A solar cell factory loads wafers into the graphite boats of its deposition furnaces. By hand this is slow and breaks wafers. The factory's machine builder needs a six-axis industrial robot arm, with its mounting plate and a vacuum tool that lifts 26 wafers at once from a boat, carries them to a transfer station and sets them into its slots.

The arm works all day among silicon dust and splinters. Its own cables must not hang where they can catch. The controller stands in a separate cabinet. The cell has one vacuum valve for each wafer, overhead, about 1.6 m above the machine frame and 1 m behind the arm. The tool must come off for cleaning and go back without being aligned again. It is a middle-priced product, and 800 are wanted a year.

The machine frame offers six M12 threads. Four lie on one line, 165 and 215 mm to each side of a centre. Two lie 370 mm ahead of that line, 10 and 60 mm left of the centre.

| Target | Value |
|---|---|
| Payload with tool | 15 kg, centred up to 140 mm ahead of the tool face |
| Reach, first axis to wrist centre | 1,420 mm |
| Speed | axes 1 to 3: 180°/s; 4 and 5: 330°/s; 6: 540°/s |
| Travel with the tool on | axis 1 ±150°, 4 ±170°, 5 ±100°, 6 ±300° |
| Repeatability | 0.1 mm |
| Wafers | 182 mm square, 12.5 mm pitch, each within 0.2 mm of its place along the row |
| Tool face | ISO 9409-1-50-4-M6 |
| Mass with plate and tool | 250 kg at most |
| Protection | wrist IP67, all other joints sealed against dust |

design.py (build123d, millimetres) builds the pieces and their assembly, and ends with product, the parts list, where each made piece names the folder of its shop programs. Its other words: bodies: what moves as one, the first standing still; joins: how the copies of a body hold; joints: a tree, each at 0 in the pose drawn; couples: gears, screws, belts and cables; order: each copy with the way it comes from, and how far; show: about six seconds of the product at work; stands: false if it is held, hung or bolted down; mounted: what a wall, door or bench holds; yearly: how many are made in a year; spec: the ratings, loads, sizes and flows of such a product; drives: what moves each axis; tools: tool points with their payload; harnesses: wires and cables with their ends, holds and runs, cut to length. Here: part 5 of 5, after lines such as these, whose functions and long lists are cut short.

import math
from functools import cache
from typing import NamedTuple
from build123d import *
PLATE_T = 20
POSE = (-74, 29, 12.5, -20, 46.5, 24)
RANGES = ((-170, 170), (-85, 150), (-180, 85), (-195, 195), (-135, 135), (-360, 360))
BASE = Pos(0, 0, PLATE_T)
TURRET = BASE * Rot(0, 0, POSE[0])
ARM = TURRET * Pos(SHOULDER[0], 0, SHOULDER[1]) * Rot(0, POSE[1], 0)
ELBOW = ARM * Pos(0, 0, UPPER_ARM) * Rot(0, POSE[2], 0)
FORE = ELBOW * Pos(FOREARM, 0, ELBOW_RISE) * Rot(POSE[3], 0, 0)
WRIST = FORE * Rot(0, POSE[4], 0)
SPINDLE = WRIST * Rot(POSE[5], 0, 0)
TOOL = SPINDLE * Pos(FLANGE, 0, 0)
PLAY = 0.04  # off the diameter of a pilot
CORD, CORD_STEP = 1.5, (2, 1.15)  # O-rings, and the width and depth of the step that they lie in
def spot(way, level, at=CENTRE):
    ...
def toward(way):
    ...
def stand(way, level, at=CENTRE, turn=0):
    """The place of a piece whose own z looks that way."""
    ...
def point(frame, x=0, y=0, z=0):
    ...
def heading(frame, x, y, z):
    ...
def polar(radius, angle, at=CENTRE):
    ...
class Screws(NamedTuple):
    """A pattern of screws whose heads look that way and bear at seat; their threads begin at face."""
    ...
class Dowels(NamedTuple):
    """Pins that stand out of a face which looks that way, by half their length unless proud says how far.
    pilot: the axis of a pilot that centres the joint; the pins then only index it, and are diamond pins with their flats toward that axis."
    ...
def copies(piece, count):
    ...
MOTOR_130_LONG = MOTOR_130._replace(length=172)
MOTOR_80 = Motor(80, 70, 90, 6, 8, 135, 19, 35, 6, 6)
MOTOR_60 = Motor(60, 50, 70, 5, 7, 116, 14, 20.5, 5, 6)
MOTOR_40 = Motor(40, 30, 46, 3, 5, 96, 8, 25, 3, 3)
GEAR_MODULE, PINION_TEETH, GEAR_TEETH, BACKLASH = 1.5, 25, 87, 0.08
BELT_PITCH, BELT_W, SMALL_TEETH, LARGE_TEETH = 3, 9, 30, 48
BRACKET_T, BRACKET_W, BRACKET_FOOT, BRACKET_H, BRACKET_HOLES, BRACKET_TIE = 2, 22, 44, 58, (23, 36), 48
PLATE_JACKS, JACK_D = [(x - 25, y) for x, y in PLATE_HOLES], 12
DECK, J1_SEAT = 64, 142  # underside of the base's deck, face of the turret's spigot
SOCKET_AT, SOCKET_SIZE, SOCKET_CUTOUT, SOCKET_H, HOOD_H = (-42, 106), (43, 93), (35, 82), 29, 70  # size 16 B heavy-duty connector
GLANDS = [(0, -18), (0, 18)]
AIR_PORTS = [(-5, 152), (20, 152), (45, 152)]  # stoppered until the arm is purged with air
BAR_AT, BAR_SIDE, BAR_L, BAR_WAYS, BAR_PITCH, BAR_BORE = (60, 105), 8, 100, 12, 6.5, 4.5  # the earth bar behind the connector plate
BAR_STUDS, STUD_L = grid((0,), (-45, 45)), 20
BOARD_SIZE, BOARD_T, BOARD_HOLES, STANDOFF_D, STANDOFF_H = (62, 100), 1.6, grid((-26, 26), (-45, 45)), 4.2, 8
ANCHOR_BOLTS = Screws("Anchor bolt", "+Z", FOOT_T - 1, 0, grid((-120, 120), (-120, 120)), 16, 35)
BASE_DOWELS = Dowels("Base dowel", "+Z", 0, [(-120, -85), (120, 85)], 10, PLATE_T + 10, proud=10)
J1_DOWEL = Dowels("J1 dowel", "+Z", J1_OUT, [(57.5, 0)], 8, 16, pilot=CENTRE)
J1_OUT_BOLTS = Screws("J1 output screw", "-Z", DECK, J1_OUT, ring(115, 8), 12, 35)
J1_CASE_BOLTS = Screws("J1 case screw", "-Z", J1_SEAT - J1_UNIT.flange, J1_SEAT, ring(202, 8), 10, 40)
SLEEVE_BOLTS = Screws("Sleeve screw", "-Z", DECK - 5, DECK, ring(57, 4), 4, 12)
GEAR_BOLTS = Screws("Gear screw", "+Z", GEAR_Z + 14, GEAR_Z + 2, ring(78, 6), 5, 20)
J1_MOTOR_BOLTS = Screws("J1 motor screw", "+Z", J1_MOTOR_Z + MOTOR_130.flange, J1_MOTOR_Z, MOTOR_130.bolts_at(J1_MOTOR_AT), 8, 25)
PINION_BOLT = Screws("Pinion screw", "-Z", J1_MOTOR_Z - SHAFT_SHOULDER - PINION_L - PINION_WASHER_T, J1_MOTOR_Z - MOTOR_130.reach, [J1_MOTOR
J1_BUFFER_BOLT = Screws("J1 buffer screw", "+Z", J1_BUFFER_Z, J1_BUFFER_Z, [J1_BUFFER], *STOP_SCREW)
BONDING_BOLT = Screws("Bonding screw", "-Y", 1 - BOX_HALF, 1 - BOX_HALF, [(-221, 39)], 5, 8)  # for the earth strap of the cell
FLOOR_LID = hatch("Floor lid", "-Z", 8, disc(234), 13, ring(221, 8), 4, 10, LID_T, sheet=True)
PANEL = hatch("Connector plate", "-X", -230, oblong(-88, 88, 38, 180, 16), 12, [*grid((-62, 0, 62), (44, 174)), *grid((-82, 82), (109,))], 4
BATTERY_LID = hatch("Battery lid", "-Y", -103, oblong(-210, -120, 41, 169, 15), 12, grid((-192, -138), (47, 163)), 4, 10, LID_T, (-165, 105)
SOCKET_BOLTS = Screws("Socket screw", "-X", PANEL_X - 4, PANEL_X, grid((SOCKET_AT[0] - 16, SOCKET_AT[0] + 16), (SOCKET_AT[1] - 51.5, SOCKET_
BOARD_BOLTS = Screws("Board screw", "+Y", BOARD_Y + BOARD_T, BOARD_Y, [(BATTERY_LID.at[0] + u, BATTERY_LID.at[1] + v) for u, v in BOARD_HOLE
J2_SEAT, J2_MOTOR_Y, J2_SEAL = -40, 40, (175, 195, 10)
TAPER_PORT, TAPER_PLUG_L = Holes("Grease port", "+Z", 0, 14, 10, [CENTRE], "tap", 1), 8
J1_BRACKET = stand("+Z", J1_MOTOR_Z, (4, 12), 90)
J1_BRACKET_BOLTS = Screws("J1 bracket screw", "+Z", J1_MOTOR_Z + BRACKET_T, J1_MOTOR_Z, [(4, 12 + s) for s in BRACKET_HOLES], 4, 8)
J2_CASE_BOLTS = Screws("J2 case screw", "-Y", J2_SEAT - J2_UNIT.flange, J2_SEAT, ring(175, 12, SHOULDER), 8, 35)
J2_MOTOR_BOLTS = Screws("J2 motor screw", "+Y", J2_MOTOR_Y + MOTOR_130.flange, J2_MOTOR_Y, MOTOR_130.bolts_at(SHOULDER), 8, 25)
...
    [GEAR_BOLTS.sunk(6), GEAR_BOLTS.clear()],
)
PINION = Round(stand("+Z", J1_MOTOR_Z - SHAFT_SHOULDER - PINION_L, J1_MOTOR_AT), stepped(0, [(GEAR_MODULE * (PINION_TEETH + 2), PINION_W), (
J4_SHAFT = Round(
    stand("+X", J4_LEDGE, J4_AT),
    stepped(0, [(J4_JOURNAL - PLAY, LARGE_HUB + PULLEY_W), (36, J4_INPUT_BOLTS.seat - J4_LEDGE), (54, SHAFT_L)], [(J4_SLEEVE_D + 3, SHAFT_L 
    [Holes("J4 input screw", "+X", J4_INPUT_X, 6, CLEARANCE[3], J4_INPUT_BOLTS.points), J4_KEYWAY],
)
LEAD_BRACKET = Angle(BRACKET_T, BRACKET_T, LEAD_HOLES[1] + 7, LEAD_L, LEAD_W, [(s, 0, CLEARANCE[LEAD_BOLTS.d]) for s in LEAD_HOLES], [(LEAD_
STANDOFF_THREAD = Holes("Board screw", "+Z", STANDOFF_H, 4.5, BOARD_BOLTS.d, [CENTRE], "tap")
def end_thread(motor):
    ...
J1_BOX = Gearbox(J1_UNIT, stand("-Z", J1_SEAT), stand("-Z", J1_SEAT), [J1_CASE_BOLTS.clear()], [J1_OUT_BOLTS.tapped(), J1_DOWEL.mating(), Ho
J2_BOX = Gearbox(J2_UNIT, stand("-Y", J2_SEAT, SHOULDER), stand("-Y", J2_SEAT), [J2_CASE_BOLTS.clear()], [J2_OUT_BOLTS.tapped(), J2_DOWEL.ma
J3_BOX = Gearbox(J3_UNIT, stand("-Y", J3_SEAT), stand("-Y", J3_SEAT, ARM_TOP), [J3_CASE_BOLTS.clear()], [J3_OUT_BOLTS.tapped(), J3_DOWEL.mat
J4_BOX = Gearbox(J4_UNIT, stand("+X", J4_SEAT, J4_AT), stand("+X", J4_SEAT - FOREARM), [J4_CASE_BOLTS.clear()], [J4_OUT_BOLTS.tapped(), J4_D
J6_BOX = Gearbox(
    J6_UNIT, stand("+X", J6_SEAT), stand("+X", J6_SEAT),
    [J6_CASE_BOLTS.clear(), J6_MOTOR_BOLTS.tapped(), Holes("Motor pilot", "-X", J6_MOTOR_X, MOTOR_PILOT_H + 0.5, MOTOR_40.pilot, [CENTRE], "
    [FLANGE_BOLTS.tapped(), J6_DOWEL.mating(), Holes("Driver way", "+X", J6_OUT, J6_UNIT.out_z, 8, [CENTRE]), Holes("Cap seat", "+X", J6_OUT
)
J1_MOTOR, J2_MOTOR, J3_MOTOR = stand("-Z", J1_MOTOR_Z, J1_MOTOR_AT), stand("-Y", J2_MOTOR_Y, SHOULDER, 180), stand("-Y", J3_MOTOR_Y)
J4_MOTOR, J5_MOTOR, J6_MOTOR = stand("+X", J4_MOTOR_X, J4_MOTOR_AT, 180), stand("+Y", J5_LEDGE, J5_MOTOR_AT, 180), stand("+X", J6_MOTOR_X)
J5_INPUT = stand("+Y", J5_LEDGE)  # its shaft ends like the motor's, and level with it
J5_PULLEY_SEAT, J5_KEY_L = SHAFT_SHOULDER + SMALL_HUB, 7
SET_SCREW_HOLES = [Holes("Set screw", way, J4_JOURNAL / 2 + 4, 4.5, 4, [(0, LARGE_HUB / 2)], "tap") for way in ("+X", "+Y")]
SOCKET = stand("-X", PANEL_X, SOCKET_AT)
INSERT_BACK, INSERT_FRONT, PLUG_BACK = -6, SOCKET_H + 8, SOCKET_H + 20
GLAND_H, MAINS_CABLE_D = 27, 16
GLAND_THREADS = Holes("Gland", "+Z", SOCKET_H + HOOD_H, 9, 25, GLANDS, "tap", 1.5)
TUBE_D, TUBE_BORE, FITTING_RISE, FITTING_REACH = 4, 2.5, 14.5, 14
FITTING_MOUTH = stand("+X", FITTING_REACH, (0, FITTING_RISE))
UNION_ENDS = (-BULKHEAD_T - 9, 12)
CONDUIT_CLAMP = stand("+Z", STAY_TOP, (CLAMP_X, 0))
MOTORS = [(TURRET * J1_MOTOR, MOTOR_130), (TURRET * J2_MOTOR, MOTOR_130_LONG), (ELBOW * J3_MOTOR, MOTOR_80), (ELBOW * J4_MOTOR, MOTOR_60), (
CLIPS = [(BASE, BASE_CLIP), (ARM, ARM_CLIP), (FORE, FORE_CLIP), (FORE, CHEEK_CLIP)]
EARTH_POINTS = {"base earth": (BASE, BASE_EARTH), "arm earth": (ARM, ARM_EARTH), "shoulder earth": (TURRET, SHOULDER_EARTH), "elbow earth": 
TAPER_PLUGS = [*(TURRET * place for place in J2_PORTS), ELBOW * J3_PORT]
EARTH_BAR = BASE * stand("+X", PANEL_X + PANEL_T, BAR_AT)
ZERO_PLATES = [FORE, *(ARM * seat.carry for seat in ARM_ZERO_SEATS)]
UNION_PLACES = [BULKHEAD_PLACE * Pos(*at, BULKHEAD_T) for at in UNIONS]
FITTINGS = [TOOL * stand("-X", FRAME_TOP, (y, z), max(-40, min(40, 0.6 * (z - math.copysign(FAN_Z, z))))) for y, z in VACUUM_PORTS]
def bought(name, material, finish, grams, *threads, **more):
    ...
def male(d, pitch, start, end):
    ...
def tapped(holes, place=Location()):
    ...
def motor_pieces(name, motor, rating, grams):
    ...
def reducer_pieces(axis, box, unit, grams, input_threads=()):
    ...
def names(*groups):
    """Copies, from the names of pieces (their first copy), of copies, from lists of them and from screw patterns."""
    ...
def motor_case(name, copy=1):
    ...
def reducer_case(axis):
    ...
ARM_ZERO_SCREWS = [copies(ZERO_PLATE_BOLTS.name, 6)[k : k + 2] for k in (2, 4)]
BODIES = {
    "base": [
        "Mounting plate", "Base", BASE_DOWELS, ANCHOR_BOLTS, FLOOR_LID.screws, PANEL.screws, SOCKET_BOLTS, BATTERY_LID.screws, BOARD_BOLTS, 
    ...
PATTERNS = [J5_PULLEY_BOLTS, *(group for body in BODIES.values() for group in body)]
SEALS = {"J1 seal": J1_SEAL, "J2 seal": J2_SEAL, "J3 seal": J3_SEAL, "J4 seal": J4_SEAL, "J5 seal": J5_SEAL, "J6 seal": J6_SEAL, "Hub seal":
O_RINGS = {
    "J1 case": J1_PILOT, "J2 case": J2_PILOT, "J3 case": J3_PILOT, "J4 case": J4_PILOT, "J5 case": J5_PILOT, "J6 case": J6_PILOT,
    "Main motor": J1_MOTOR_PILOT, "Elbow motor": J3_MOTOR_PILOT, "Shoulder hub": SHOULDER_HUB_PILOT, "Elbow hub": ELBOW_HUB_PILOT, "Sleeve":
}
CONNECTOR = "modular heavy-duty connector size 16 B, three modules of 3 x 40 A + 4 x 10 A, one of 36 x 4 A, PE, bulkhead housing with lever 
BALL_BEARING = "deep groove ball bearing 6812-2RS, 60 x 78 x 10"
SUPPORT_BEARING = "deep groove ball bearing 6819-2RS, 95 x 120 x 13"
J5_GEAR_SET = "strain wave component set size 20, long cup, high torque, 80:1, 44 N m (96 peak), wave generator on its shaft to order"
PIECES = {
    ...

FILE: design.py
    **motor_pieces("Shoulder motor", MOTOR_130_LONG, "2.5 kW 8 N m", 8800),
    **motor_pieces("Elbow motor", MOTOR_80, "1 kW 3.2 N m", 3400),
    **motor_pieces("Wrist motor", MOTOR_60, "400 W 1.27 N m", 1600),
    **motor_pieces("Flange motor", MOTOR_40, "150 W 0.48 N m", 700),
    **reducer_pieces("J1", J1_BOX, "hollow cycloidal reducer size 50C, 32.54:1, 490 N m", (5050, 7700, 780, 540), GEAR_BOLTS.tapped().threads(J1_BOX.case)),
    **reducer_pieces("J2", J2_BOX, "cycloidal reducer size 80N, 121:1, 784 N m", (2200, 6350, 400, 180)),
    **reducer_pieces("J3", J3_BOX, "cycloidal reducer size 42N, 121:1, 412 N m", (1680, 3990, 310, 160)),
    **reducer_pieces("J4", J4_BOX, "hollow strain wave reducer size 25, 50:1, 51 N m", (1200, 525, 220, 105), J4_INPUT_BOLTS.tapped().threads(J4_BOX.case)),
    "J5 reducer case": bought(J5_GEAR_SET, "ductile iron", "steel", 90),
    "J5 reducer output": bought(J5_GEAR_SET, "alloy steel 42CrMo4", "steel", 45),
    "J5 reducer input": bought(J5_GEAR_SET, "case-hardening steel 16MnCr5", "ground steel", 120, *end_thread(MOTOR_60).threads()),
    **reducer_pieces("J6", J6_BOX, "strain wave reducer size 17, 50:1, 21 N m", (450, 300, 70, 25)),
    **{s.name: {"bought": f"{s.standard} M{s.d}x{s.length}", "finish": "zinc steel" if s.d < 6 else "blackened steel"} for s in PATTERNS if isinstance(s, Screws)},
    **{pins.name: {"bought": f"ISO2338 {pins.d}x{pins.length}"} for pins in PATTERNS if isinstance(pins, Dowels) and not pins.pilot},
    **{pins.name: bought(f"diamond locating pin {pins.d} x {pins.length}, hardened, shank p6, head {pins.d - PLAY:g}", "steel", "ground steel", round(pins.d**2 * pins.length / 200, 1))
       for pins in PATTERNS if isinstance(pins, Dowels) and pins.pilot},
    **{name: bought(f"rotary shaft seal {d} x {od} x {w}, type AS, FKM", "rubber FKM", "black rubber", round((od * od - d * d) * w / 700)) for name, (d, od, w) in SEALS.items()},
    **{name + " O-ring": {"bought": f"ORING {pilot.d}x{CORD}"} for name, pilot in O_RINGS.items()},
    "Blade O-ring": {"bought": f"ORING {BLADE_O_RING}x{CORD}"},
    **{name + " clip": bought(f"nylon cable clip for a {clip.d} mm bundle, M{clip.thread}", "PA6", "white plastic", round(clip.d * clip.thread / 54, 1)) for name, clip in (
        ("Base", BASE_CLIP), ("Arm", ARM_CLIP), ("Forearm", FORE_CLIP), ("Cheek", CHEEK_CLIP), ("Wrist", WRIST_CLIP))},
    "Hose clip": bought(f"two-bolt hose clamp DIN 3015-1, group 3, {HOSE_BUNDLE_D} mm", "PP", "white plastic", 30),
    "Loop clip": bought(f"plastic-coated steel P-clip for a {HOSE_BUNDLE_D} mm bundle, M4", "steel", "white plastic", 10),
    "Strand clip": bought("plastic-coated steel P-clip for a 17 mm bundle, M4", "steel", "black plastic", 7),
    "Clip spacer": bought("round spacer {} x {} x {}".format(*CLIP_SPACER), "aluminium 6061", "aluminium", 3),
    "Bearing outer ring": bought(BALL_BEARING, "bearing steel", "ground steel", 49),
    "Bearing inner ring": bought(BALL_BEARING, "bearing steel", "ground steel", 55),
    "Nose bearing outer ring": bought(SUPPORT_BEARING, "bearing steel", "ground steel", 140),
    "Nose bearing inner ring": bought(SUPPORT_BEARING, "bearing steel", "ground steel", 160),
    **{f"Input bearing {ring} ring": bought("deep groove ball bearing 6803-2RS, 17 x 26 x 5", "bearing steel", "ground steel", 4) for ring in ("outer", "inner")},
    **{f"Pilot bearing {ring} ring": bought("deep groove ball bearing 686-2Z, 6 x 13 x 5", "bearing steel", "ground steel", 1.4) for ring in ("outer", "inner")},
    "Small pulley": bought("timing pulley HTD 3M, 30 teeth, 9 mm belt, bore 14 with keyway", "aluminium 6061", "aluminium", 16),
    "Hubless pulley": bought("timing pulley HTD 3M, 30 teeth, 9 mm belt, without hub, bore 14 with keyway", "aluminium 6061", "aluminium", 13),
    "Large pulley": bought("timing pulley HTD 3M, 48 teeth, 9 mm belt, bore 32 with keyway", "aluminium 6061", "aluminium", 35, *tapped(SET_SCREW_HOLES)),
    "J4 key": bought(f"parallel key DIN6885 A {J4_KEY_W} x {J4_KEY_W} x {J4_KEY_L}, steel C45", "steel C45", "steel", 1.9),
    "J5 key": bought(f"parallel key DIN6885 B {MOTOR_60.key} x {MOTOR_60.key} x {J5_KEY_L}, steel C45", "steel C45", "steel", 1.4),
    **{name: bought(f"timing belt round-tooth 3 mm, 9 wide, endless, {teeth * BELT_PITCH} long, {teeth} teeth", "rubber", "black rubber", 0.06 * teeth, flexible=True) for name, teeth in (
        ("J4 belt", J4_BELT_TEETH), ("J5 belt", J5_BELT_TEETH))},
    "Pinion washer": bought("hardened thick washer DIN6340 M8", "steel", "blackened steel", 11),
    "Pulley washer": bought("large washer ISO7093 M6", "steel", "zinc steel", 3),
    "Grease cap": bought("end cap seal 28 x 4, NBR", "rubber NBR", "black rubber", 4),
    "J6 cap": bought("end cap seal 12 x 4, NBR", "rubber NBR", "black rubber", 1),
    "Fork cap": bought("ribbed sealing plug for a 66 hole, EPDM", "rubber EPDM", "light grey rubber", 17),
    "Screw plug": bought("screw plug DIN908 M10x1, steel, hexagon socket 5", "mild steel S235", "zinc steel", 7, male(10, 1, 0, -8)),
    "Air fitting": bought("push-in pneumatic fitting M10x1, 8 mm tube, straight, with stopper", "brass", "nickel", 19, male(10, 1, 0, -7)),
    "Taper plug": bought("taper screw plug DIN906 M10x1, steel, hexagon socket 5", "mild steel S235", "zinc steel", 4, male(TAPER_PORT.d, TAPER_PORT.pitch, 0, -TAPER_PLUG_L)),
    "Buffer": bought("polyurethane buffer ring 23 x 40 x 16, 90 Shore A", "TPU", "#c8c48a plastic", 16),
    "Buffer screw": {"bought": f"ISO4762 M{J1_BUFFER_BOLT.d}x{J1_BUFFER_BOLT.length}"},
    **{screw.name: {"bought": f"ISO4762 M{screw.d}x{screw.length}", "finish": "zinc steel"} for screw in (BASE_CLIP.screw, BASE_EARTH.screw)},
    "Jack screw": {"bought": f"ISO4026 M{JACK_D}x{PLATE_T}", "finish": "zinc steel"},
    "Set screw": {"bought": "ISO4026 M4x4"},
    "Standoff": bought(f"blind self-clinching standoff M3, {STANDOFF_H} long", "steel", "zinc steel", 0.6, *STANDOFF_THREAD.threads()),
    "Earth stud": {"bought": f"STUD M4x{STUD_L}"},
    "Earth bar": bought(f"brass earth terminal bar {BAR_SIDE} x {BAR_SIDE}, {BAR_WAYS} screw ways for 0.25 to 6 mm2", "brass", "brass", 48),
    "Contact washer": bought("serrated conical contact washer NF E 25-511 M6, 6.1 x 12.2 x 1.2", "spring steel", "zinc steel", 0.8),
    "Lock washer": bought("spring lock washer DIN127 B M4, 4.1 x 7.6 x 0.9", "spring steel", "zinc steel", 0.2),
    "Tie rod washer": bought("conical spring washer DIN6796 M6, 6.4 x 14 x 1.5", "spring steel", "blackened steel", 1.4),
    "Earth nut": {"bought": "ISO4032 M4"},
    "Tie rod": {"bought": f"ROD M6x{ROD_L}"},
    "Tie rod nut": {"bought": "ISO4032 M6"},
    "Socket housing": bought(CONNECTOR, "aluminium A380", "grey paint", 130),
    "Socket insert": bought(CONNECTOR, "PC", "light grey plastic", 140),
    "Hood": bought(CONNECTOR, "aluminium A380", "grey paint", 270, *GLAND_THREADS.threads()),
    "Cable gland": bought("brass cable gland M25 x 1.5, cable 10 to 17 mm, IP68", "brass", "nickel", 73, male(25, 1.5, 0, -8)),
    "Tube fitting": bought("miniature push-in pneumatic fitting M5, 4 mm tube, swivel elbow", "brass", "nickel", 6, male(5, 0.8, 0, -4)),
    "Union": bought("push-in bulkhead union M8x1, 4 mm tube", "brass", "nickel", 9, male(UNION_THREAD, 1, 0, UNION_ENDS[0] + 3)),
    "Conduit clamp": bought("conduit holder NW 45 with two M6 inserts", "PA6", "black plastic", 75, *CLAMP_BOLTS.tapped().threads(CONDUIT_CLAMP)),
    "Suction blade": bought("alumina suction blade for 182 mm wafers, lapped to 0.005", "ceramic", "#3a3f48 plastic", 160),
    "Wafer batch": bought(f"{BLADES} silicon solar wafers M10, 182 mm", "silicon", "#b4cbe4 plastic", 14 * BLADES, prop=True),  # separate wafers, held by vacuum alone
}

# Seals, caps, bearings and round dowels are drawn at their nominal sizes; their makers' tolerances give the grip
JOINS = [
    *([*names(piece, seat), "press"] for piece, seat in (
        ("J1 seal", "Base"), ("J2 seal", "Turret"), ("J3 seal", "Elbow housing"), ("J4 seal", "Elbow housing"), ("J5 seal", "Wrist body"), ("J6 seal", "Wrist collar"),
        ("Hub seal-1", "Turret"), ("Hub seal-2", "Shoulder hub cover"), ("Hub seal-3", "Elbow hub cover"), ("Trunnion seal", "Forearm"),
        ("Sleeve seal", "Centre gear"), ("Grease cap-1", "Upper arm"), ("Grease cap-2", "Upper arm"), ("Fork cap", "Forearm"),
        ("Bearing inner ring-1", "Centre gear"), ("Bearing outer ring-2", "Forearm"), ("Bearing inner ring-2", "Trunnion"),
        ("Nose bearing outer ring", "Elbow housing"), ("Nose bearing inner ring", "Forearm hub"), ("J6 cap", "J6 reducer output"),
        ("Bearing outer ring-3", "Wrist body"), ("Input bearing inner ring", "J5 reducer input"), ("Pilot bearing inner ring", "J5 reducer input"), ("Trunnion liner", "Trunnion"),
        *((pin, "Turret") for pin in SHOULDER_PORT.dowels.names), *((pin, "Elbow housing") for pin in ELBOW_PORT.dowels.names),
        ("Base dowel-1", "Mounting plate"), ("Base dowel-2", "Mounting plate"), ("J1 dowel", "Base"), ("J2 dowel", "Upper arm"), ("J3 dowel", "Upper arm"),
        ("J4 dowel", "Forearm hub"), *((pin, "Wrist body") for pin in J5_DOWELS.names), ("J6 dowel", "Tool flange"), ("Tool dowel", "Adapter"), *((pin, "Adapter") for pin in ADAPTER_DOWELS.names),
        *((pin, "Comb frame") for pin in names(FRAME_DOWELS, PACK_DOWEL)),
        *zip(copies("Buffer", 3), copies("Buffer screw", 3)),
        *((stud, "Connector plate") for stud in copies("Earth stud", 2)), *((standoff, "Battery lid") for standoff in copies("Standoff", 4)))),  # clinched by flush serrated heads
    *([*names(piece, seat), "glue"] for piece, seat in (
        ("Trunnion seal track", "Trunnion"), ("J1 seal track", "Turret"), ("J2 seal track", "Upper arm"), ("J3 seal track", "Upper arm"),
        ("Snout seal track-1", "Shoulder bridge"), ("Snout seal track-2", "Elbow bridge"))),  # retaining compound
    ["Hose ring-1", "Wrist collar-1", "clamp"],
]


# ---------------------------------------------------------------- order of assembly
# Cap screws of the drives and stops are class 12.9. Spring washers lock the earth screws and nuts. All other threads take sealing thread locker. Liquid
# sealant closes the reducers' output faces, the forearm hub's front face, the J5 hub and input cap, the trunnion's shoulder with the end of its seal track, the J6
# motor's pilot and the bridges' footings. The gear rooms and the harness's braid take grease. None of these is drawn
def put(link, way, *pieces, travel=300):
    return {"put": names(*pieces), "from": heading(link, *toward(way)), "travel": travel}


def stack(link, way, *pieces):
    """One step for each piece or pattern, all from the same side."""
    return [put(link, way, piece) for piece in pieces]


def unit(name, link, way, first, *steps, travel=300):
    """A group that is built on the bench and then put in place."""
    return [{"group": name, "steps": [{"put": names(first)}, *steps]}, {**put(link, way, travel=travel), "put": ["@" + name]}]


def servo(name, copy=1):
    return [*motor_case(name, copy), f"{name} motor rotor-{copy}"]


def reducer(axis, *more):
    return [*reducer_case(axis), f"{axis} reducer output", *more]


def shut(link, opening, gasket, lid):
    return stack(link, opening.way, gasket, lid, opening.screws)


ORDER = [
    {"put": ["Base-1"]},
    *stack(BASE, "+Z", J1_DOWEL, "J1 seal", "Buffer screw-1", "Buffer-1"),
    *stack(BASE, "-Y", ["Screw plug-1", "Screw plug-2"], BONDING_BOLT),
    put(BASE, "+Y", "Screw plug-5"),
    *unit(
        "turret", TURRET, "+Z", "Turret",
        put(TURRET, "+Y", "Screw plug-4"),
        *(put(place, "+Z", plug) for place, plug in zip(TAPER_PLUGS, copies("Taper plug", 2))),
        *stack(TURRET, "-Z", "J1 seal track", "Hub seal-1", "J1 case O-ring"),
        *unit(
            "J1 reducer", TURRET, "-Z", reducer("J1"),
            # The bearing covers the gear's screws. It is pressed on after them, with the input's end on the anvil, and later slides into the turret.
            *unit("centre gear", TURRET, "+Z", "J1 reducer input", *stack(TURRET, "+Z", "Centre gear", GEAR_BOLTS, ["Bearing outer ring-1", "Bearing inner ring-1"], "Sleeve seal")),
        ),
        put(TURRET, "-Z", J1_CASE_BOLTS),
    ),
    *stack(BASE, "-Z", J1_OUT_BOLTS, "Sleeve O-ring", "J1 sleeve", SLEEVE_BOLTS),
    put(TURRET, "+Z", "Main motor O-ring-1"),
    *unit("J1 motor", TURRET, "+Z", servo("Waist"), *stack(TURRET, "-Z", "Pinion", "Pinion washer", PINION_BOLT)),
    *stack(TURRET, "+Z", J1_MOTOR_BOLTS, "Cable bracket-1", J1_BRACKET_BOLTS),
    *stack(TURRET, "-Y", "J2 case O-ring", reducer("J2"), J2_CASE_BOLTS, "J2 seal", SHOULDER_PORT.dowels),
    put(TURRET, "+Y", "Main motor O-ring-2"),
    *unit("J2 motor", TURRET, "+Y", servo("Shoulder"), *stack(TURRET, "-Y", "J2 reducer input", J2_INPUT_BOLT)),
    put(TURRET, "+Y", J2_MOTOR_BOLTS),
    *unit(
        "upper arm", ARM, "-Y", "Upper arm",
        *stack(ARM, "+Y", [J2_DOWEL, J3_DOWEL], "J2 seal track", "J3 seal track", "Buffer screw-2", "Buffer-2"),
        *stack(ARM, "-Y", copies("Grease cap", 2), "J2 thrust ring", "J3 thrust ring"),
        put(ARM, "+X", "Screw plug-3"),
        *(step for k, screws in enumerate(ARM_ZERO_SCREWS, 1) for step in stack(ZERO_PLATES[k], "-Y", f"Zero plate-{k + 1}", screws)),
    ),
    put(ARM, "-Y", J2_OUT_BOLTS),
    *unit(
        "elbow", ELBOW, "+Y", "Elbow housing",
        *stack(ELBOW, "-Y", "J3 case O-ring", reducer("J3"), J3_CASE_BOLTS, "J3 seal", "Buffer screw-3", "Buffer-3", ELBOW_PORT.dowels),
        put(TAPER_PLUGS[2], "+Z", "Taper plug-3"),
        put(ELBOW, "+Y", "Elbow motor O-ring"),
        *unit("J3 motor", ELBOW, "+Y", servo("Elbow"), *stack(ELBOW, "-Y", "J3 reducer input", J3_INPUT_BOLT)),
        put(ELBOW, "+Y", J3_MOTOR_BOLTS),
        put(ELBOW, "+X", "J4 case O-ring"),
        *unit(
            "J4 reducer", ELBOW, "+X", reducer("J4", "J4 reducer input"),
            *stack(ELBOW, "-X", "J4 input shaft", J4_INPUT_BOLTS),
            put(ELBOW, "-Y", "J4 key"),
            put(ELBOW, "-X", "Large pulley"),
            put(ELBOW, "+Y", "Set screw-1"),
            put(ELBOW, "+Z", "Set screw-2"),
        ),
        *stack(ELBOW, "+X", J4_CASE_BOLTS, ["Nose bearing outer ring", "Nose bearing inner ring"], "J4 seal"),
        *unit(
            "J4 motor", ELBOW, "-X", servo("Wrist"),
            *stack(ELBOW, "+X", "Motor plate-1", "Small pulley-1", "Pulley washer-1", J4_PULLEY_BOLT),
            put(ELBOW, "-X", J4_MOTOR_BOLTS),
        ),
        {"put": ["J4 belt-1"], "in_place": "threaded"},
        *stack(ELBOW, "-X", J4_SLIDE_BOLTS, "Cable bracket-2", J4_BRACKET_BOLTS, "Lead-in bracket", LEAD_BOLTS),
    ),
    put(ARM, "-Y", J3_OUT_BOLTS),
    *unit(
        "forearm", FORE, "+X", "Forearm",
        *unit("forearm hub", FORE, "-X", "Forearm hub", *stack(FORE, "+X", "J4 sleeve", J4_SLEEVE_BOLTS)),
        *stack(FORE, "-X", HUB_BOLTS, J4_DOWEL),
        *stack(FORE, "-Y", "Zero plate", ZERO_PLATE_BOLTS),
    ),
    put(FORE, "+X", J4_OUT_BOLTS, travel=500),
    put(FORE, "+X", "Fork cap"),
    *unit(
        "wrist", FORE, "+X", "Wrist body",
        *stack(WRIST, "+Y", J5_DOWELS, "J5 hub", J5_OUT_BOLTS, ["Bearing outer ring-3", "Bearing inner ring-3"], "J5 seal"),
    ),
    *stack(FORE, "+Y", "J5 case O-ring", "J5 housing", J5_CASE_BOLTS),
    put(FORE, "-Y", "Trunnion seal"),
    *unit("trunnion", FORE, "-Y", "Trunnion", *stack(FORE, "+Y", ["Bearing outer ring-2", "Bearing inner ring-2"], "Trunnion seal track")),
    *stack(FORE, "-Y", TRUNNION_BOLTS, "Trunnion liner", "Bearing keeper", KEEPER_BOLTS),
    *stack(FORE, "+Y", "J5 reducer output", CUP_BOLTS, "J5 reducer case"),
    *unit(
        "J5 wave generator", FORE, "+Y", "J5 reducer input",
        put(FORE, "-Y", "Pilot bearing outer ring", "Pilot bearing inner ring"),
        put(FORE, "+Y", "Input bearing outer ring", "Input bearing inner ring"),
    ),
    *stack(FORE, "+Y", "J5 input cap", SPLINE_BOLTS, "J5 key", "Hubless pulley", "Pulley washer-3", "J5 pulley screw-2"),
    *unit(
        "J5 motor", FORE, "+Y", servo("Wrist", 2),
        *stack(FORE, "+Y", "Motor plate-2", "Small pulley-2", "Pulley washer-2", "J5 pulley screw-1"),
        put(FORE, "-Y", J5_MOTOR_BOLTS),
    ),
    {"put": ["J5 belt-1"], "in_place": "threaded"},  # both belts are laid over their pulleys slack, and tightened by sliding the motor
    put(FORE, "+Y", J5_SLIDE_BOLTS),
    put(WRIST, "+X", "J6 case O-ring"),
    *unit("J6 drive", WRIST, "+X", reducer("J6", "J6 reducer input"), *stack(WRIST, "-X", servo("Flange"), J6_MOTOR_BOLTS), *stack(WRIST, "+X", J6_INPUT_BOLT, "J6 cap")),
    *stack(WRIST, "+X", "Collar O-ring", "Wrist collar", J6_CASE_BOLTS, "J6 seal"),
    *unit("tool flange", WRIST, "+X", "Tool flange", put(WRIST, "-X", J6_DOWEL)),
    put(WRIST, "+X", FLANGE_BOLTS),
    *stack(ARM, "-Y", ["Shoulder hub O-ring", "Elbow hub O-ring"], ["Shoulder hub cover", "Elbow hub cover"], [SHOULDER_HUB_BOLTS, ELBOW_HUB_BOLTS], ["Hub seal-2", "Hub seal-3"]),
    *unit("shoulder bridge", TURRET, "-Y", "Shoulder bridge", put(TURRET, "+Y", "Snout seal track-1")),
    put(TURRET, "-Y", SHOULDER_PORT.screws),
    *unit("elbow bridge", ELBOW, "-Y", "Elbow bridge", put(ELBOW, "+Y", "Snout seal track-2")),
    put(ELBOW, "-Y", ELBOW_PORT.screws),
    # The harness is threaded here, and then clipped and earthed through the open lids.
    *stack(BASE, "-Z", "Base clip", "Clip screw-1", "Contact washer-1", "Earth screw-1"),
    *stack(ARM, "+Y", "Arm clip", "Clip screw-2", "Contact washer-2", "Earth screw-2"),
    *stack(ARM, "-Y", "Contact washer-3", "Earth screw-3", "Contact washer-4", "Earth screw-4"),
    *stack(FORE, "-Y", ["Forearm clip", "Cheek clip"], ["Clip screw-3", "Clip screw-4"]),
    *stack(WRIST, "-X", "Wrist clip", WRIST_CLIP_BOLT),
    put(BASE, "-X", "Connector gasket"),
    *unit(
        "connector plate", BASE, "-X", "Connector plate",
        *stack(BASE, "-X", copies("Earth stud", 2), ["Socket housing", "Socket insert"], SOCKET_BOLTS, copies("Air fitting", len(AIR_PORTS))),
        *stack(BASE, "+X", "Earth bar", copies("Lock washer", 2), copies("Earth nut", 2)),
    ),
    put(BASE, "-X", PANEL.screws),
    put(BASE, "-Y", "Battery gasket"),

    *unit("battery lid", BASE, "-Y", "Battery lid", put(BASE, "-Y", copies("Standoff", 4)), *stack(BASE, "+Y", "Battery board", BOARD_BOLTS)),
    put(BASE, "-Y", BATTERY_LID.screws),
    *shut(BASE, FLOOR_LID, "Floor gasket", "Floor lid"),
    *shut(TURRET, J1_HATCH, "J1 gasket", "J1 cover"),
    *shut(TURRET, J2_HATCH, "J2 gasket", "J2 cover"),
    *shut(TURRET, SHOULDER_LID, "Shoulder lid gasket", "Shoulder lid"),
    *shut(ARM, ARM_LID, "Arm lid gasket", "Arm lid"),
    *shut(ELBOW, J3_HATCH, "J3 gasket", "J3 cover"),
    *shut(ELBOW, J4_HATCH, "J4 gasket", "J4 cover"),
    *shut(ELBOW, ELBOW_LID, "Elbow lid gasket", "Elbow lid"),
    *shut(FORE, LEFT_HATCH, "Forearm gasket-1", "Forearm cover-1"),
    *shut(FORE, RIGHT_HATCH, "Forearm gasket-2", "Forearm cover-2"),
    *shut(WRIST, WRIST_HATCH, "Wrist gasket", "Wrist cap"),
    *unit("mounting plate", BASE, "-Z", "Mounting plate", *stack(BASE, "+Z", BASE_DOWELS, copies("Jack screw", len(PLATE_JACKS)))),
    *({"put": [bolt], "path": [[0, 0, 40], [0, 4 * y, 0]]} for bolt, (_, y) in zip(ANCHOR_BOLTS.names, ANCHOR_BOLTS.points)),
    *stack(ELBOW, "+Z", "Hose bracket", HOSE_FOOT_BOLTS),
    *unit("bulkhead", ELBOW, "-X", "Bulkhead", put(ELBOW, "+X", copies("Union", BLADES))),
    *unit("conduit stay", ELBOW, "-X", "Conduit stay", put(ELBOW, "+Z", "Conduit clamp"), put(ELBOW, "-Z", CLAMP_BOLTS)),
    put(ELBOW, "-X", STAY_BOLTS),
    *stack(FORE, "+Y", "Hose plate", HOSE_PLATE_BOLTS, "Hose clip", HOSE_CLIP_BOLTS),
    *stack(FORE, "-Y", "Clip spacer", "Loop clip", LOOP_CLIP_BOLT),
    *unit(
        "hose ring", WRIST, "+X", "Hose ring", put(WRIST, "+Y", RING_BOLT),
        *(put(WRIST * clip.place, "-X", f"Strand clip-{k}") for k, clip in enumerate(STRAND_CLIPS.values(), 1)), put(WRIST, "+X", STRAND_CLIP_BOLT),
    ),
    *unit("adapter", TOOL, "+X", "Adapter", put(TOOL, "-X", TOOL_DOWEL), put(TOOL, "+X", ADAPTER_DOWELS)),
    *stack(TOOL, "+X", ADAPTER_BOLTS, "Adapter plate", NECK_BOLTS),
    # The comb is built, aligned and leak-tested on the bench, and goes on and off by four screws.
    *unit(
        "comb", TOOL, "+X", "Comb frame",
        *stack(TOOL, "-X", FRAME_DOWELS, copies("Tube fitting", BLADES)),
        *stack(TOOL, "+X", PACK_DOWEL, "Vacuum gasket"),
        *unit(
            "blade pack", TOOL, "+X", "End plate-2",
            put(TOOL, "-Y", POINTER_BOLTS),
            put(TOOL, "+Z", copies("Tie rod", 2)),
            *stack(TOOL, "-Z", copies("Tie rod washer", 4)[2:], copies("Tie rod nut", 4)[2:]),
            *(put(TOOL, "+Z", f"{piece}-{k + 1}", travel=ROD_L) for k in range(BLADES) for piece in ("Spacer", "Blade O-ring", "Suction blade")),
            *stack(TOOL, "+Z", "End plate-1", copies("Tie rod washer", 2), copies("Tie rod nut", 2)),
        ),
        put(TOOL, "+X", SPACER_BOLTS),
    ),
    put(TOOL, "-X", FRAME_BOLTS, travel=40),
    put(TOOL, "+X", "Wafer batch"),
    *stack(BASE, "-X", "Hood", copies("Cable gland", 2)),
]


# ---------------------------------------------------------------- wiring
# The controller stands in a cabinet of its own, with the six drives, the brake relays and the stop circuit; its stop
# buttons take the drives' torque off and drop the brakes. Everything enters at the modular socket in the base.
#   Motor phases: 220 V from one drive each; 8.5 A at J1, 9.5 at J2, 5.5 at J3, 2.8 at J4 and J5, 1.4 at J6. The peak torques
#     take 18, 24, 16.5, 8.4, 8.4 and 4.2 A. J1 to J3 have the socket's 40 A contacts and 26 A plugs; J4 to J6 have its
#     10 A contacts, and plugs of 9, 9 and 5 A.
#   Brakes: 24 V DC, 2.9 A in all, from one relay output each; signal pins 1 to 12. J1 to J3 have a brake plug of their own.
#   Encoders: 5 V DC, 0.6 A, from signal pins 35 and 36 through the battery board's fuse; 3.6 V from its cells while the
#     cabinet is off. With its lid off, the board's lamp shows that the 5 V is on and the cells may be changed.
#     Each encoder has one screened cable of three pairs: 5 V, battery and RS-485. Its jacket ends behind the socket, where data
#     and screen (FG) go to signal pins 16 to 33 and the other two pairs to the board.
#   Earth: one 2.5 mm2 lead joins the socket's PE terminal to the earth bar, which its studs bond to the connector plate. Each motor,
#     the base, the upper arm and both bridges have a wire and a way of their own on it; the other links are earthed through their motors' flanges.
MOTOR_WIRES = [  # the phases' size and amps, the brake's size and amps
    ("1.5 mm2", 8.5, "AWG22", 0.8), ("1.5 mm2", 9.5, "AWG22", 0.8), ("1.5 mm2", 5.5, "AWG22", 0.45),
    ("AWG20", 2.8, "AWG24", 0.3), ("AWG20", 2.8, "AWG24", 0.3), ("AWG22", 1.4, "AWG24", 0.25),
]
# J1 to J3 have the high-current terminals; the housings of J5 and J6 go on once their leads are through the J4 sleeve.
PLUG_NOTES = {**{f"motor{k}": {"amps": 26} for k in (1, 2, 3)}, **{f"motor{k}": {"fitted_in_place": True} for k in (5, 6)}}
MODULES = {"heavy": (9, 40, 6, (-7, -12)), "light": (12, 10, 2.5, (7, -12)), "signal": (36, 4, 0.52, (0, 16))}  # poles, amps and mm2 of a contact, place on the insert
ENCODERS = ["Waist motor encoder-1", "Shoulder motor encoder-1", "Elbow motor encoder-1", "Wrist motor encoder-1", "Wrist motor encoder-2", "Flange motor encoder-1"]


def mouth(copy, by, frame, **more):
    return {"on": copy, "by": by, "at": point(frame), "out": heading(frame, 0, 0, 1), "row": heading(frame, 1, 0, 0), **more}


def hold(link, at, along, **more):
    return {"at": point(link, *at), "along": heading(link, *along), **more}


def led(link, *points):
    return [point(link, *p) for p in points]


def braided(*via):
    return {"via": list(via), "cover": "braid"}


def axis_wires(k):
    (size, amps, brake_size, brake), axis, module = MOTOR_WIRES[k], k + 1, "heavy" if k < 3 else "light"
    plug, first = (f"brake{axis}", 1) if k < 3 else (f"motor{axis}", 5)
    return [
        *([f"{phase}{axis}", f"{module}.{3 * (k % 3) + pin}", f"motor{axis}.{pin}", f"{size} PTFE flex {colour}", amps] for pin, (phase, colour) in enumerate(zip("UVW", ("brown", "black", "grey")), 1)),
        ["PE", f"bar.{axis}", f"motor{axis}.4", f"{size} PTFE flex green-yellow"],
        *([f"BRAKE{axis}{pole}", f"signal.{2 * k + 1 + n}", f"{plug}.{first + n}", f"{brake_size} PTFE flex {colour}", brake] for n, (pole, colour) in enumerate(zip("+-", ("red", "blue")))),
    ]


def encoder_cores(k):
    """Net, colour and amps of each core in the order of the encoder's pins, and where it begins in the base."""
    supply = [("+5V", "red", 0.1), (f"VBAT{k // 2 + 1}", "orange", 0), ("GND", "black", 0.1), ("GND", "brown", 0)]
    data = [(f"DATA{k + 1}+", "white", 0.02), (f"DATA{k + 1}-", "green", 0.02), ("FG", "screen", 0)]
    return [(*core, f"{end}.{first + n}") for cores, end, first in ((supply, "supply", 4 * k + 1), (data, "signal", 3 * k + 16)) for n, core in enumerate(cores)]


def encoder_cable(k):
    cores = [[net, str(7 * k + pin), str(pin), colour, amps] for pin, (net, colour, amps, _) in enumerate(encoder_cores(k), 1)]
    return {"kind": "3x2x0.09 screened twisted pair robot cable", "from": "jackets", "to": f"encoder{k + 1}" if k < 5 else "J6 jacket", "cores": cores}


def bare_core(net, colour, amps, start, end):
    return [net, start, end, "0.09 mm2 PTFE flex " + colour.replace("screen", "grey"), amps]


def coil(link, way, radii, angles, levels, step=60):
    """Points on a spiral round a joint's axis, from the first radius, angle and level to the second."""
    count = round(abs(angles[1] - angles[0]) / step)
    rows = ([first + (last - first) * k / count for first, last in (radii, angles, levels)] for k in range(count + 1))
    return led(link, *(spot(way, level, polar(radius, angle)) for radius, angle, level in rows))


TO_SHOULDER = led(TURRET, (6, -15, 318), (4, -48, 303), (0, -80, 285), (0, -140, 285), (12, -200, 285), (60, -232, 300))
FROM_ELBOW = led(ELBOW, (68, -224, 130), (102, -203, 150), (116, -140, 158), (122, -78, 163), (106, -48, 166))
# From the base to the elbow the bundle is held only once on each link, so that a joint's twist spreads over a long, greased, braided length.
# At J4 and J5 it is held on both sides, passes the joint in an acetal bore, and winds and unwinds in a coil round the axis. Across J5 the
# encoder's pairs go on without their jacket, twisted and in their screen, to bear its small radii.
ARM_HARNESS = {
    "name": "Arm",
    "after": "Elbow bridge screw-3",
    "ends": {
        **{
            name: mouth("Socket housing-1", f"heavy-duty {poles}", BASE * SOCKET * stand("-Z", INSERT_BACK, at), drawn="Socket insert-1", amps=amps, mm2=mm2, fitted_in_place=True)
            for name, (poles, amps, mm2, at) in MODULES.items()
        },
        "PE": mouth("Socket insert-1", "ferrule", BASE * SOCKET * stand("-Z", INSERT_BACK, (0, 34))),
        "bar": mouth("Earth bar-1", "ferrule", EARTH_BAR * stand("-X", -BAR_SIDE / 2, (0, BAR_SIDE / 2)), pitch=BAR_PITCH),
        "jackets": hold(BASE, (-178, -28, 62), (0, 1, 0), by="strip"),
        "J6 jacket": hold(FORE, (-135, -66, 28), (1, 0, 0), by="strip", body="forearm"),
        **{
            name: {"on": f"Earth screw-{k}", "by": "ring M6", "at": point(link * lug.place), "out": heading(link * lug.place, 1, 0, 0), "row": heading(link * lug.place, 0, 0, 1)}
            for k, (name, (link, lug)) in enumerate(EARTH_POINTS.items(), 1)
        },
        "inlet": {"board": "Battery board-1", "ref": "J1"},
        "supply": {"board": "Battery board-1", "ref": "J2"},
        **{
            f"{kind}{k + 1}": mouth(ENCODERS[k], plug, place * socket, keyed="by the length of its branch, and a label", **PLUG_NOTES.get(f"{kind}{k + 1}", {}))
            for k, (place, motor) in enumerate(MOTORS)
            for kind, plug, socket in zip(("motor", "encoder", "brake"), motor.plugs, motor.sockets)
        },
    },
    "holds": {
        **{name: hold(link * clip.eye, (0, 0, 0), (0, 1, 0), by=f"{name.title()} clip-1", after=f"Clip screw-{k}") for k, (name, (link, clip)) in enumerate(zip(("base", "arm", "forearm", "cheek"), CLIPS), 1)},
        "turret": hold(TURRET * J1_BRACKET, (-9.5, 0, BRACKET_TIE), (0, 0, 1), tie="Cable bracket-1"),
        "nose": hold(ELBOW * J4_BRACKET, (-7, 0, BRACKET_TIE), (0, 0, 1), tie="Cable bracket-2"),
        "lead-in": hold(ELBOW * LEAD_PLACE * LEAD_BRACKET.leaning, (-4.8, 0, LEAD_TIE), (0, 0, -1), tie="Lead-in bracket-1"),
        "wrist": hold(WRIST * WRIST_CLIP.eye, (0, 0, 0), (0, 1, 0), by="Wrist clip-1", after="Wrist clip screw-1"),
        "plate": hold(BASE, (-176, 8, 120), (0, 0.5, 1)),
        "at J2": hold(TURRET, (103, 160, 430), (0, 1, 0)),
        "at J3": hold(ELBOW, (58, 100, 0), (0, 1, 0)),
    },
    "runs": [
        ["heavy", 85, "plate"],
        ["light", 75, "plate"],
        ["PE", 95, "plate"],
        ["bar", 75, "plate"],
        ["signal", 70, "jackets"],
        ["jackets", 80, "plate"],
        {"via": ["inlet", 230, *led(BASE, (-185, -60, 60), (-170, -62, 125), (-158, -62, 80)), "jackets"], "cover": "twisted"},
        {"via": ["supply", 230, *led(BASE, (-165, -58, 75), (-155, -55, 140), (-142, -60, 90)), "jackets"], "cover": "braid"},
        braided("plate", 330, *led(BASE, (-176, 26, 148), (-172, 52, 156), (-164, 72, 125), (-158, 58, 80), (-150, 22, 52), (-122, 3, 45)), "base"),  # the connector plate's service loop
        braided("base", 700, *led(BASE, (-50, -40, 32), (0, -85, 32), (62, -65, 32), (88, 0, 32), (62, 62, 30), (18, 62, 26), (0, 28, 28), (0, 0, 70), (0, 0, 220)), "turret"),
        ["base", 85, *led(BASE, (-62, 2, 46), (-46, 20, 46)), "base earth"],
        ["turret", 120, *led(TURRET, (4, 8, 345)), "motor1"],
        ["turret", 125, *led(TURRET, (-2, -6, 345)), "encoder1"],
        ["turret", 120, *led(TURRET, (1, 1, 345)), "brake1"],
        braided("turret", 360, *led(TURRET, (10, 22, 312), (40, 52, 292), (85, 58, 305), (112, 58, 355), (103, 70, 400)), "at J2"),
        ["at J2", 56, "motor2"],
        ["at J2", 61, "encoder2"],
        ["at J2", 60, "brake2"],
        braided("turret", 850, *TO_SHOULDER, *led(TURRET, (125, -245, 350), (160, -243, 400), (180, -220, 430)), *led(ARM, (0, -185, 0), (0, -150, 25), (5, -150, 120)), "arm"),
        ["turret", 405, *TO_SHOULDER, "shoulder earth"],
        ["arm", 85, *led(ARM, (-2, -160, 300), (-10, -164, 320)), "arm earth"],
        braided("arm", 785, *led(ARM, (0, -148, 480), (0, -144, 560)), *led(ELBOW, (0, -175, 0), (0, -205, 2), (6, -225, 35), (28, -230, 86)), *FROM_ELBOW, "nose"),
        ["elbow earth", 305, *FROM_ELBOW, "nose"],
        braided("nose", 290, *led(ELBOW, (48, -36, 150), (62, -15, 118), (90, 22, 100), (88, 36, 60), (62, 52, 20)), "at J3"),
        ["at J3", 49, "motor3"],
        ["at J3", 55, "encoder3"],
        ["at J3", 50, "brake3"],
        ["nose", 115, *led(ELBOW, (22, -28, 174)), "motor4"],
        ["nose", 120, *led(ELBOW, (20, -26, 158)), "encoder4"],
        braided("nose", 230, *led(ELBOW, (40, -46, 164), (16, -32, 146), (26, -6, 146)), "lead-in"),
        braided("lead-in", 615, *led(ELBOW, (105, 0, 162), (170, 0, 160), (235, 0, 160)), *coil(FORE, "X", (30, 40), (-150, 270), (-366, -318)), "forearm"),
        ["forearm", 125, *led(FORE, (-246, 5, -6), (-240, -42, -9)), "motor5"],
        ["forearm", 130, *led(FORE, (-246, 5, 4), (-238, -42, 9)), "encoder5"],
        braided("forearm", 195, *led(FORE, (-240, 5, 14), (-220, -45, 30), (-180, -62, 33)), "J6 jacket"),
        braided("J6 jacket", 49, "cheek"),
        braided("cheek", 395, *coil(FORE, "Y", (39, 26), (90, -210), (-68, -69)), *led(FORE, (-3, -62, 8), (0, -45, 2)), *led(WRIST, (-14, -27, -4), (-36, -24, -13), (-50, -25, -7)), "wrist"),
        ["wrist", 48, *led(WRIST, (-61, -12, 14)), "motor6"],
        ["wrist", 40, *led(WRIST, (-59, -12, 18)), "encoder6"],
    ],
    "wires": [
        *(wire for k in range(6) for wire in axis_wires(k)),
        *(["PE", f"bar.{pin}", f"{name}.1", "AWG16 PTFE flex green-yellow"] for pin, name in enumerate(EARTH_POINTS, 7)),
        ["PE", f"bar.{BAR_WAYS}", "PE.1", "2.5 mm2 PTFE flex green-yellow"],
        *(bare_core(*core, f"jackets.{7 * k + pin}") for k in range(6) for pin, core in enumerate(encoder_cores(k), 1)),
        *(bare_core(*core[:3], f"J6 jacket.{pin}", f"encoder6.{pin}") for pin, core in enumerate(encoder_cores(5), 1)),
        ["GND", "signal.35", "inlet.1", "AWG22 flex black", 0.6],
        ["+5V_IN", "signal.36", "inlet.2", "AWG22 flex red", 0.6],
    ],
    "cables": [encoder_cable(k) for k in range(6)],
}

# Each blade has its own vacuum hose from the valves of the cell, which parts at the bulkhead on the elbow. The hanging conduit
# has the slack for J1 to J3. Beyond the bulkhead the hoses are held on every link, so that each free length serves one joint over
# its whole range: the sleeved loop J4, the C of two bare strands beside the wrist J5, and their flat spiral round the adapter's neck J6.
LINES = range(1, BLADES + 1)
CONDUIT_TOP, CONDUIT_L = [-960, -160, 1620], 2790  # on the frame of the cell
CONDUIT_WAY = [(180, -530, 1330), (200, -250, 1280), (200, -10, 1110), (110, 190, 920), (-120, 330, 810), (-400, 370, 850), (-610, 290, 1030), (-740, 150, 1260), (-850, -20, 1500)]
LOOP_WAY = [(32, -112, 10), (80, -106, 52), (120, -90, 40)]
STRAND_LENGTHS = {"front": (250, 440), "rear": (285, 540)}  # across J5 and across J6
SPIRALS = {
    "front": [(8, -44, -65), (20, -15, -115), (26, 18, -85), (22, 22, -26)],
    "rear": [(8, -58, -65), (20, -15, -125), (28, 40, -90), (30, 58, -25), (22, 40, 23), (24, 11, 31)],
}
HOSE = {"kind": f"PU hose {TUBE_D}x{TUBE_BORE} blue", "d": TUBE_D}


def hose_ends(name, piece, places):
    return {f"{name}{k}": mouth(f"{piece}-{k}", "fitting", place) for k, place in zip(LINES, places)}


def hose_run(places, start, points, end, slack=1.01, **more):
    """A run that is cut to the length of a fair curve through its points."""
    first, last = places[start], places[end]
    ways = [first.get("along") or first["out"], last.get("along") or -Vector(last["out"]).normalized()]
    curve = Edge.make_spline([first["at"], *points, last["at"]], ways, scale=False)
    return {"via": [start, math.ceil(slack * curve.length), *points, end], **more}


def strand(half):
    """From the clip on the forearm by the ring's lug to the neck."""
    across_j5, across_j6 = STRAND_LENGTHS[half]
    return ["loop", across_j5, *led(WRIST, *LOOP_WAY), half + " clip", across_j6, *led(TOOL, *SPIRALS[half]), half + " tie"]


COMB_ENDS = {
    **hose_ends("union", "Union", (place * Pos(0, 0, UNION_ENDS[1]) for place in UNION_PLACES)),
    **hose_ends("blade", "Tube fitting", (place * FITTING_MOUTH for place in FITTINGS)),
}
COMB_HOLDS = {
    "upper": hold(ELBOW, (268, 0, 428), (1, 0, -0.15)),
    "forearm": hold(FORE * HOSE_CLIP, (0, 0, HOSE_CLIP_SIZE[2] / 2), (0, -1, 0), by="Hose clip-1"),
    "loop": hold(FORE * LOOP_CLIP.eye, (0, 0, 0), (0, -1, 0), by="Loop clip-1"),
    **{half + " tie": hold(TOOL * place, (0, 0, (NECK_D + STRAND_D) / 2), (0, -1, 0), tie="Adapter-1") for half, place in TIE_PLACES.items()},
    **{half + " clip": hold(WRIST * clip.eye, (0, 0, 0), (0, 3 - 2 * k, 0), by=f"Strand clip-{k}") for k, (half, clip) in enumerate(STRAND_CLIPS.items(), 1)},
    "rear fan": hold(TOOL, (38, 16, -62), (0, 0.1, -1)),
    "front fan": hold(TOOL, (39, 18, 64), (0, -0.25, 1)),
}
SUPPLY_ENDS = {
    **hose_ends("union", "Union", (place * stand("-Z", UNION_ENDS[0]) for place in UNION_PLACES)),
    "valves": {"by": "open", "at": CONDUIT_TOP, "out": [3, 3, -2]},
}
SUPPLY_HOLDS = {
    "fan": hold(ELBOW, (76, 0, 414), (-1, 0, -0.15)),
    "clamp": hold(ELBOW * CONDUIT_CLAMP, (0, 0, CLAMP_RISE), (-1, 0, 0), by="Conduit clamp-1"),
}
ON_COMB, ON_SUPPLY = COMB_ENDS | COMB_HOLDS, SUPPLY_ENDS | SUPPLY_HOLDS

COMB_HOSES = {
    "name": "Comb hoses",
    "ends": COMB_ENDS,
    "holds": COMB_HOLDS,
    "runs": [
        *(hose_run(ON_COMB, f"union{k}", [], "upper") for k in LINES),
        hose_run(ON_COMB, "upper", led(FORE, (-335, 0, 225), (-325, 55, 145), (-385, 125, 85), (-445, 205, 62), (-410, 232, 85), (-325, 165, 100), (-255, 118, 70)), "forearm", cover="white braid"),
        {"via": ["forearm", 370, *led(FORE, (-170, 98, -35), (-145, 52, -76), (-128, -10, -81), (-108, -66, -78), (-84, -91, -70)), "loop"], "cover": "white braid"},
        *map(strand, reversed(STRANDS)),
        hose_run(ON_COMB, "rear tie", led(TOOL, (36, -26, 10), (37, -25, -12)), "rear fan"),
        hose_run(ON_COMB, "front tie", [], "front fan"),
        *(hose_run(ON_COMB, "rear fan" if z < 0 else "front fan", [], f"blade{k}", 1.06) for k, (_, z) in zip(LINES, VACUUM_PORTS)),
    ],
    "cables": [{**HOSE, "from": f"union{k}", "to": f"blade{k}"} for k in LINES],
}
SUPPLY_HOSES = {
    "name": "Supply hoses",
    "ends": SUPPLY_ENDS,
    "holds": SUPPLY_HOLDS,
    "runs": [
        *(hose_run(ON_SUPPLY, f"union{k}", [], "fan") for k in LINES),
        hose_run(ON_SUPPLY, "fan", [], "clamp"),
        {"via": ["clamp", CONDUIT_L, *led(Location(), *CONDUIT_WAY), "valves"], "cover": f"conduit {CONDUIT_BORE}"},
    ],
    "cables": [{**HOSE, "from": "valves", "to": f"union{k}"} for k in LINES],
}
CABINET_CABLES = [
    {
        "name": name,
        "ends": {
            "hood": mouth("Hood-1", "screw", BASE * SOCKET * Pos(*at, PLUG_BACK), fitted_in_place=True),  # crimp contacts in the hood's insert
            "cabinet": {"by": "open", "at": [-700, SOCKET_AT[0] + at[1], MAINS_CABLE_D / 2], "out": [1, 0, 0]},
        },
        "holds": {"gland": hold(BASE * SOCKET, (*at, SOCKET_H + HOOD_H + 10), (0, 0, 1), by=f"Cable gland-{k}")},
        "runs": [["hood", 58, "gland", length, "cabinet"]],
        "cables": [{"kind": "ready-made screened " + name.lower(), "d": MAINS_CABLE_D, "from": "hood", "to": "cabinet", "amps": amps}],
    }
    for k, at, (name, length, amps) in zip((1, 2), GLANDS, (("Motor cable", 395, 9.5), ("Encoder cable", 379, 0.6)))
]


# ---------------------------------------------------------------- product
def hinge(name, on, moves, frame, axis=(0, 0, 1)):
    return {"name": name, "type": "hinge", "on": on, "moves": moves, "at": point(frame), "axis": heading(frame, *axis)}


def geared(axis, follows, ratio):
    return {"follows": f"{axis} {follows}", "drive": axis, "ratio": ratio, "between": names(f"{axis} reducer input", f"{axis} reducer output"), "unit": True}


LINKS = ["base", "turret", "upper arm", "elbow", "forearm", "wrist", "flange"]
AXES = [(TURRET * Pos(0, 0, J1_SEAT), "+Z"), (ARM * Pos(0, J2_SEAT, 0), "+Y"), (ELBOW * Pos(0, J3_SEAT, 0), "+Y"), (FORE * Pos(J4_OUT, 0, 0), "+X"), (WRIST, "+Y"), (SPINDLE * Pos(J6_OUT, 0, 0), "+X")]
# Motor and copy; rated and peak N m, no more than either the reducer bears or the motor gives through it; degrees a second.
DRIVES = [("Waist", 1, 490, 1200, 200), ("Shoulder", 1, 784, 1900, 200), ("Elbow", 1, 330, 950, 200), ("Wrist", 1, 51, 127, 370), ("Wrist", 2, 44, 96, 370), ("Flange", 1, 18, 44, 600)]

product = {
    "name": "Six-axis wafer-loading robot, 15 kg, 1420 mm",
    "yearly": 800,
    "pieces": PIECES,
    "bodies": {body: names(*groups) for body, groups in BODIES.items()},
    "joins": JOINS,
    "joints": [
        *({**hinge(f"J{k + 1}", LINKS[k], LINKS[k + 1], frame, toward(way)), "range": [end - POSE[k] for end in RANGES[k]]} for k, (frame, way) in enumerate(AXES)),
        *(hinge(name, link, name, frame) for name, link, frame in (
            ("J1 input", "turret", TURRET * CENTRE_GEAR.place), ("J1 rotor", "turret", TURRET * PINION.place), ("J2 rotor", "turret", TURRET * J2_MOTOR),
            ("J3 rotor", "elbow", ELBOW * J3_MOTOR), ("J4 input", "elbow", ELBOW * J4_SHAFT.place), ("J4 rotor", "elbow", ELBOW * J4_MOTOR),
            ("J5 input", "forearm", FORE * J5_INPUT), ("J5 rotor", "forearm", FORE * J5_MOTOR), ("J6 rotor", "wrist", WRIST * J6_MOTOR))),
    ],
    "couples": [
        geared("J1", "input", 32.54), geared("J2", "rotor", -121), geared("J3", "rotor", 121), geared("J4", "input", -50), geared("J5", "input", -80), geared("J6", "rotor", -50),
        {"follows": "J1 rotor", "drive": "J1 input", "ratio": -GEAR_TEETH / PINION_TEETH, "between": ["Pinion-1", "Centre gear-1"]},
        {"follows": "J4 rotor", "drive": "J4 input", "between": ["Small pulley-1", "Large pulley-1"], "belt": "J4 belt-1"},
        {"follows": "J5 rotor", "drive": "J5 input", "between": ["Small pulley-2", "Hubless pulley-1"], "belt": "J5 belt-1"},
    ],
    "drives": [
        {"joint": f"J{k + 1}", "by": [f"{motor} motor stator-{copy}", f"{motor} motor rotor-{copy}"], "rated": rated, "peak": peak, "speed": speed, "brake": True}
        for k, (motor, copy, rated, peak, speed) in enumerate(DRIVES)
    ],
    "tools": [{"on": "Tool flange-1", "at": point(TOOL), "payload_kg": 15}],  # the comb and its wafers are 11 kg of this
    "harnesses": [ARM_HARNESS, COMB_HOSES, SUPPLY_HOSES, *CABINET_CABLES],
    "order": ORDER,
    "show": [
        {"move": {"J2": -10, "J3": -6, "J4": 20, "J5": 18}, "seconds": 0.8},
        {"move": {"J1": 175, "J2": -26, "J3": 16, "J5": 12, "J6": 175}, "seconds": 1.8},
        {"move": {"J2": -8, "J3": 12, "J5": -2}, "seconds": 0.8},
        {"move": {"J2": -26, "J3": -6, "J4": 110, "J5": -80, "J6": 66}, "seconds": 1.4},
        {"move": {"J1": 0, "J2": -10, "J4": 20, "J5": 18, "J6": 0}, "seconds": 1.8},
        {"move": {"J2": 0, "J3": 0, "J4": 0, "J5": 0}, "seconds": 0.8},
    ],
    "stands": False,
    "mounted": ["Mounting plate-1"],
    # The mass is an estimate: 160 kg for the arm, 39 for the plate, 11 for the comb and 3 for the hose bracket.
    "spec": {"grams": 213000, "mates": [["Tool flange-1", "PCD 50"]]},
}
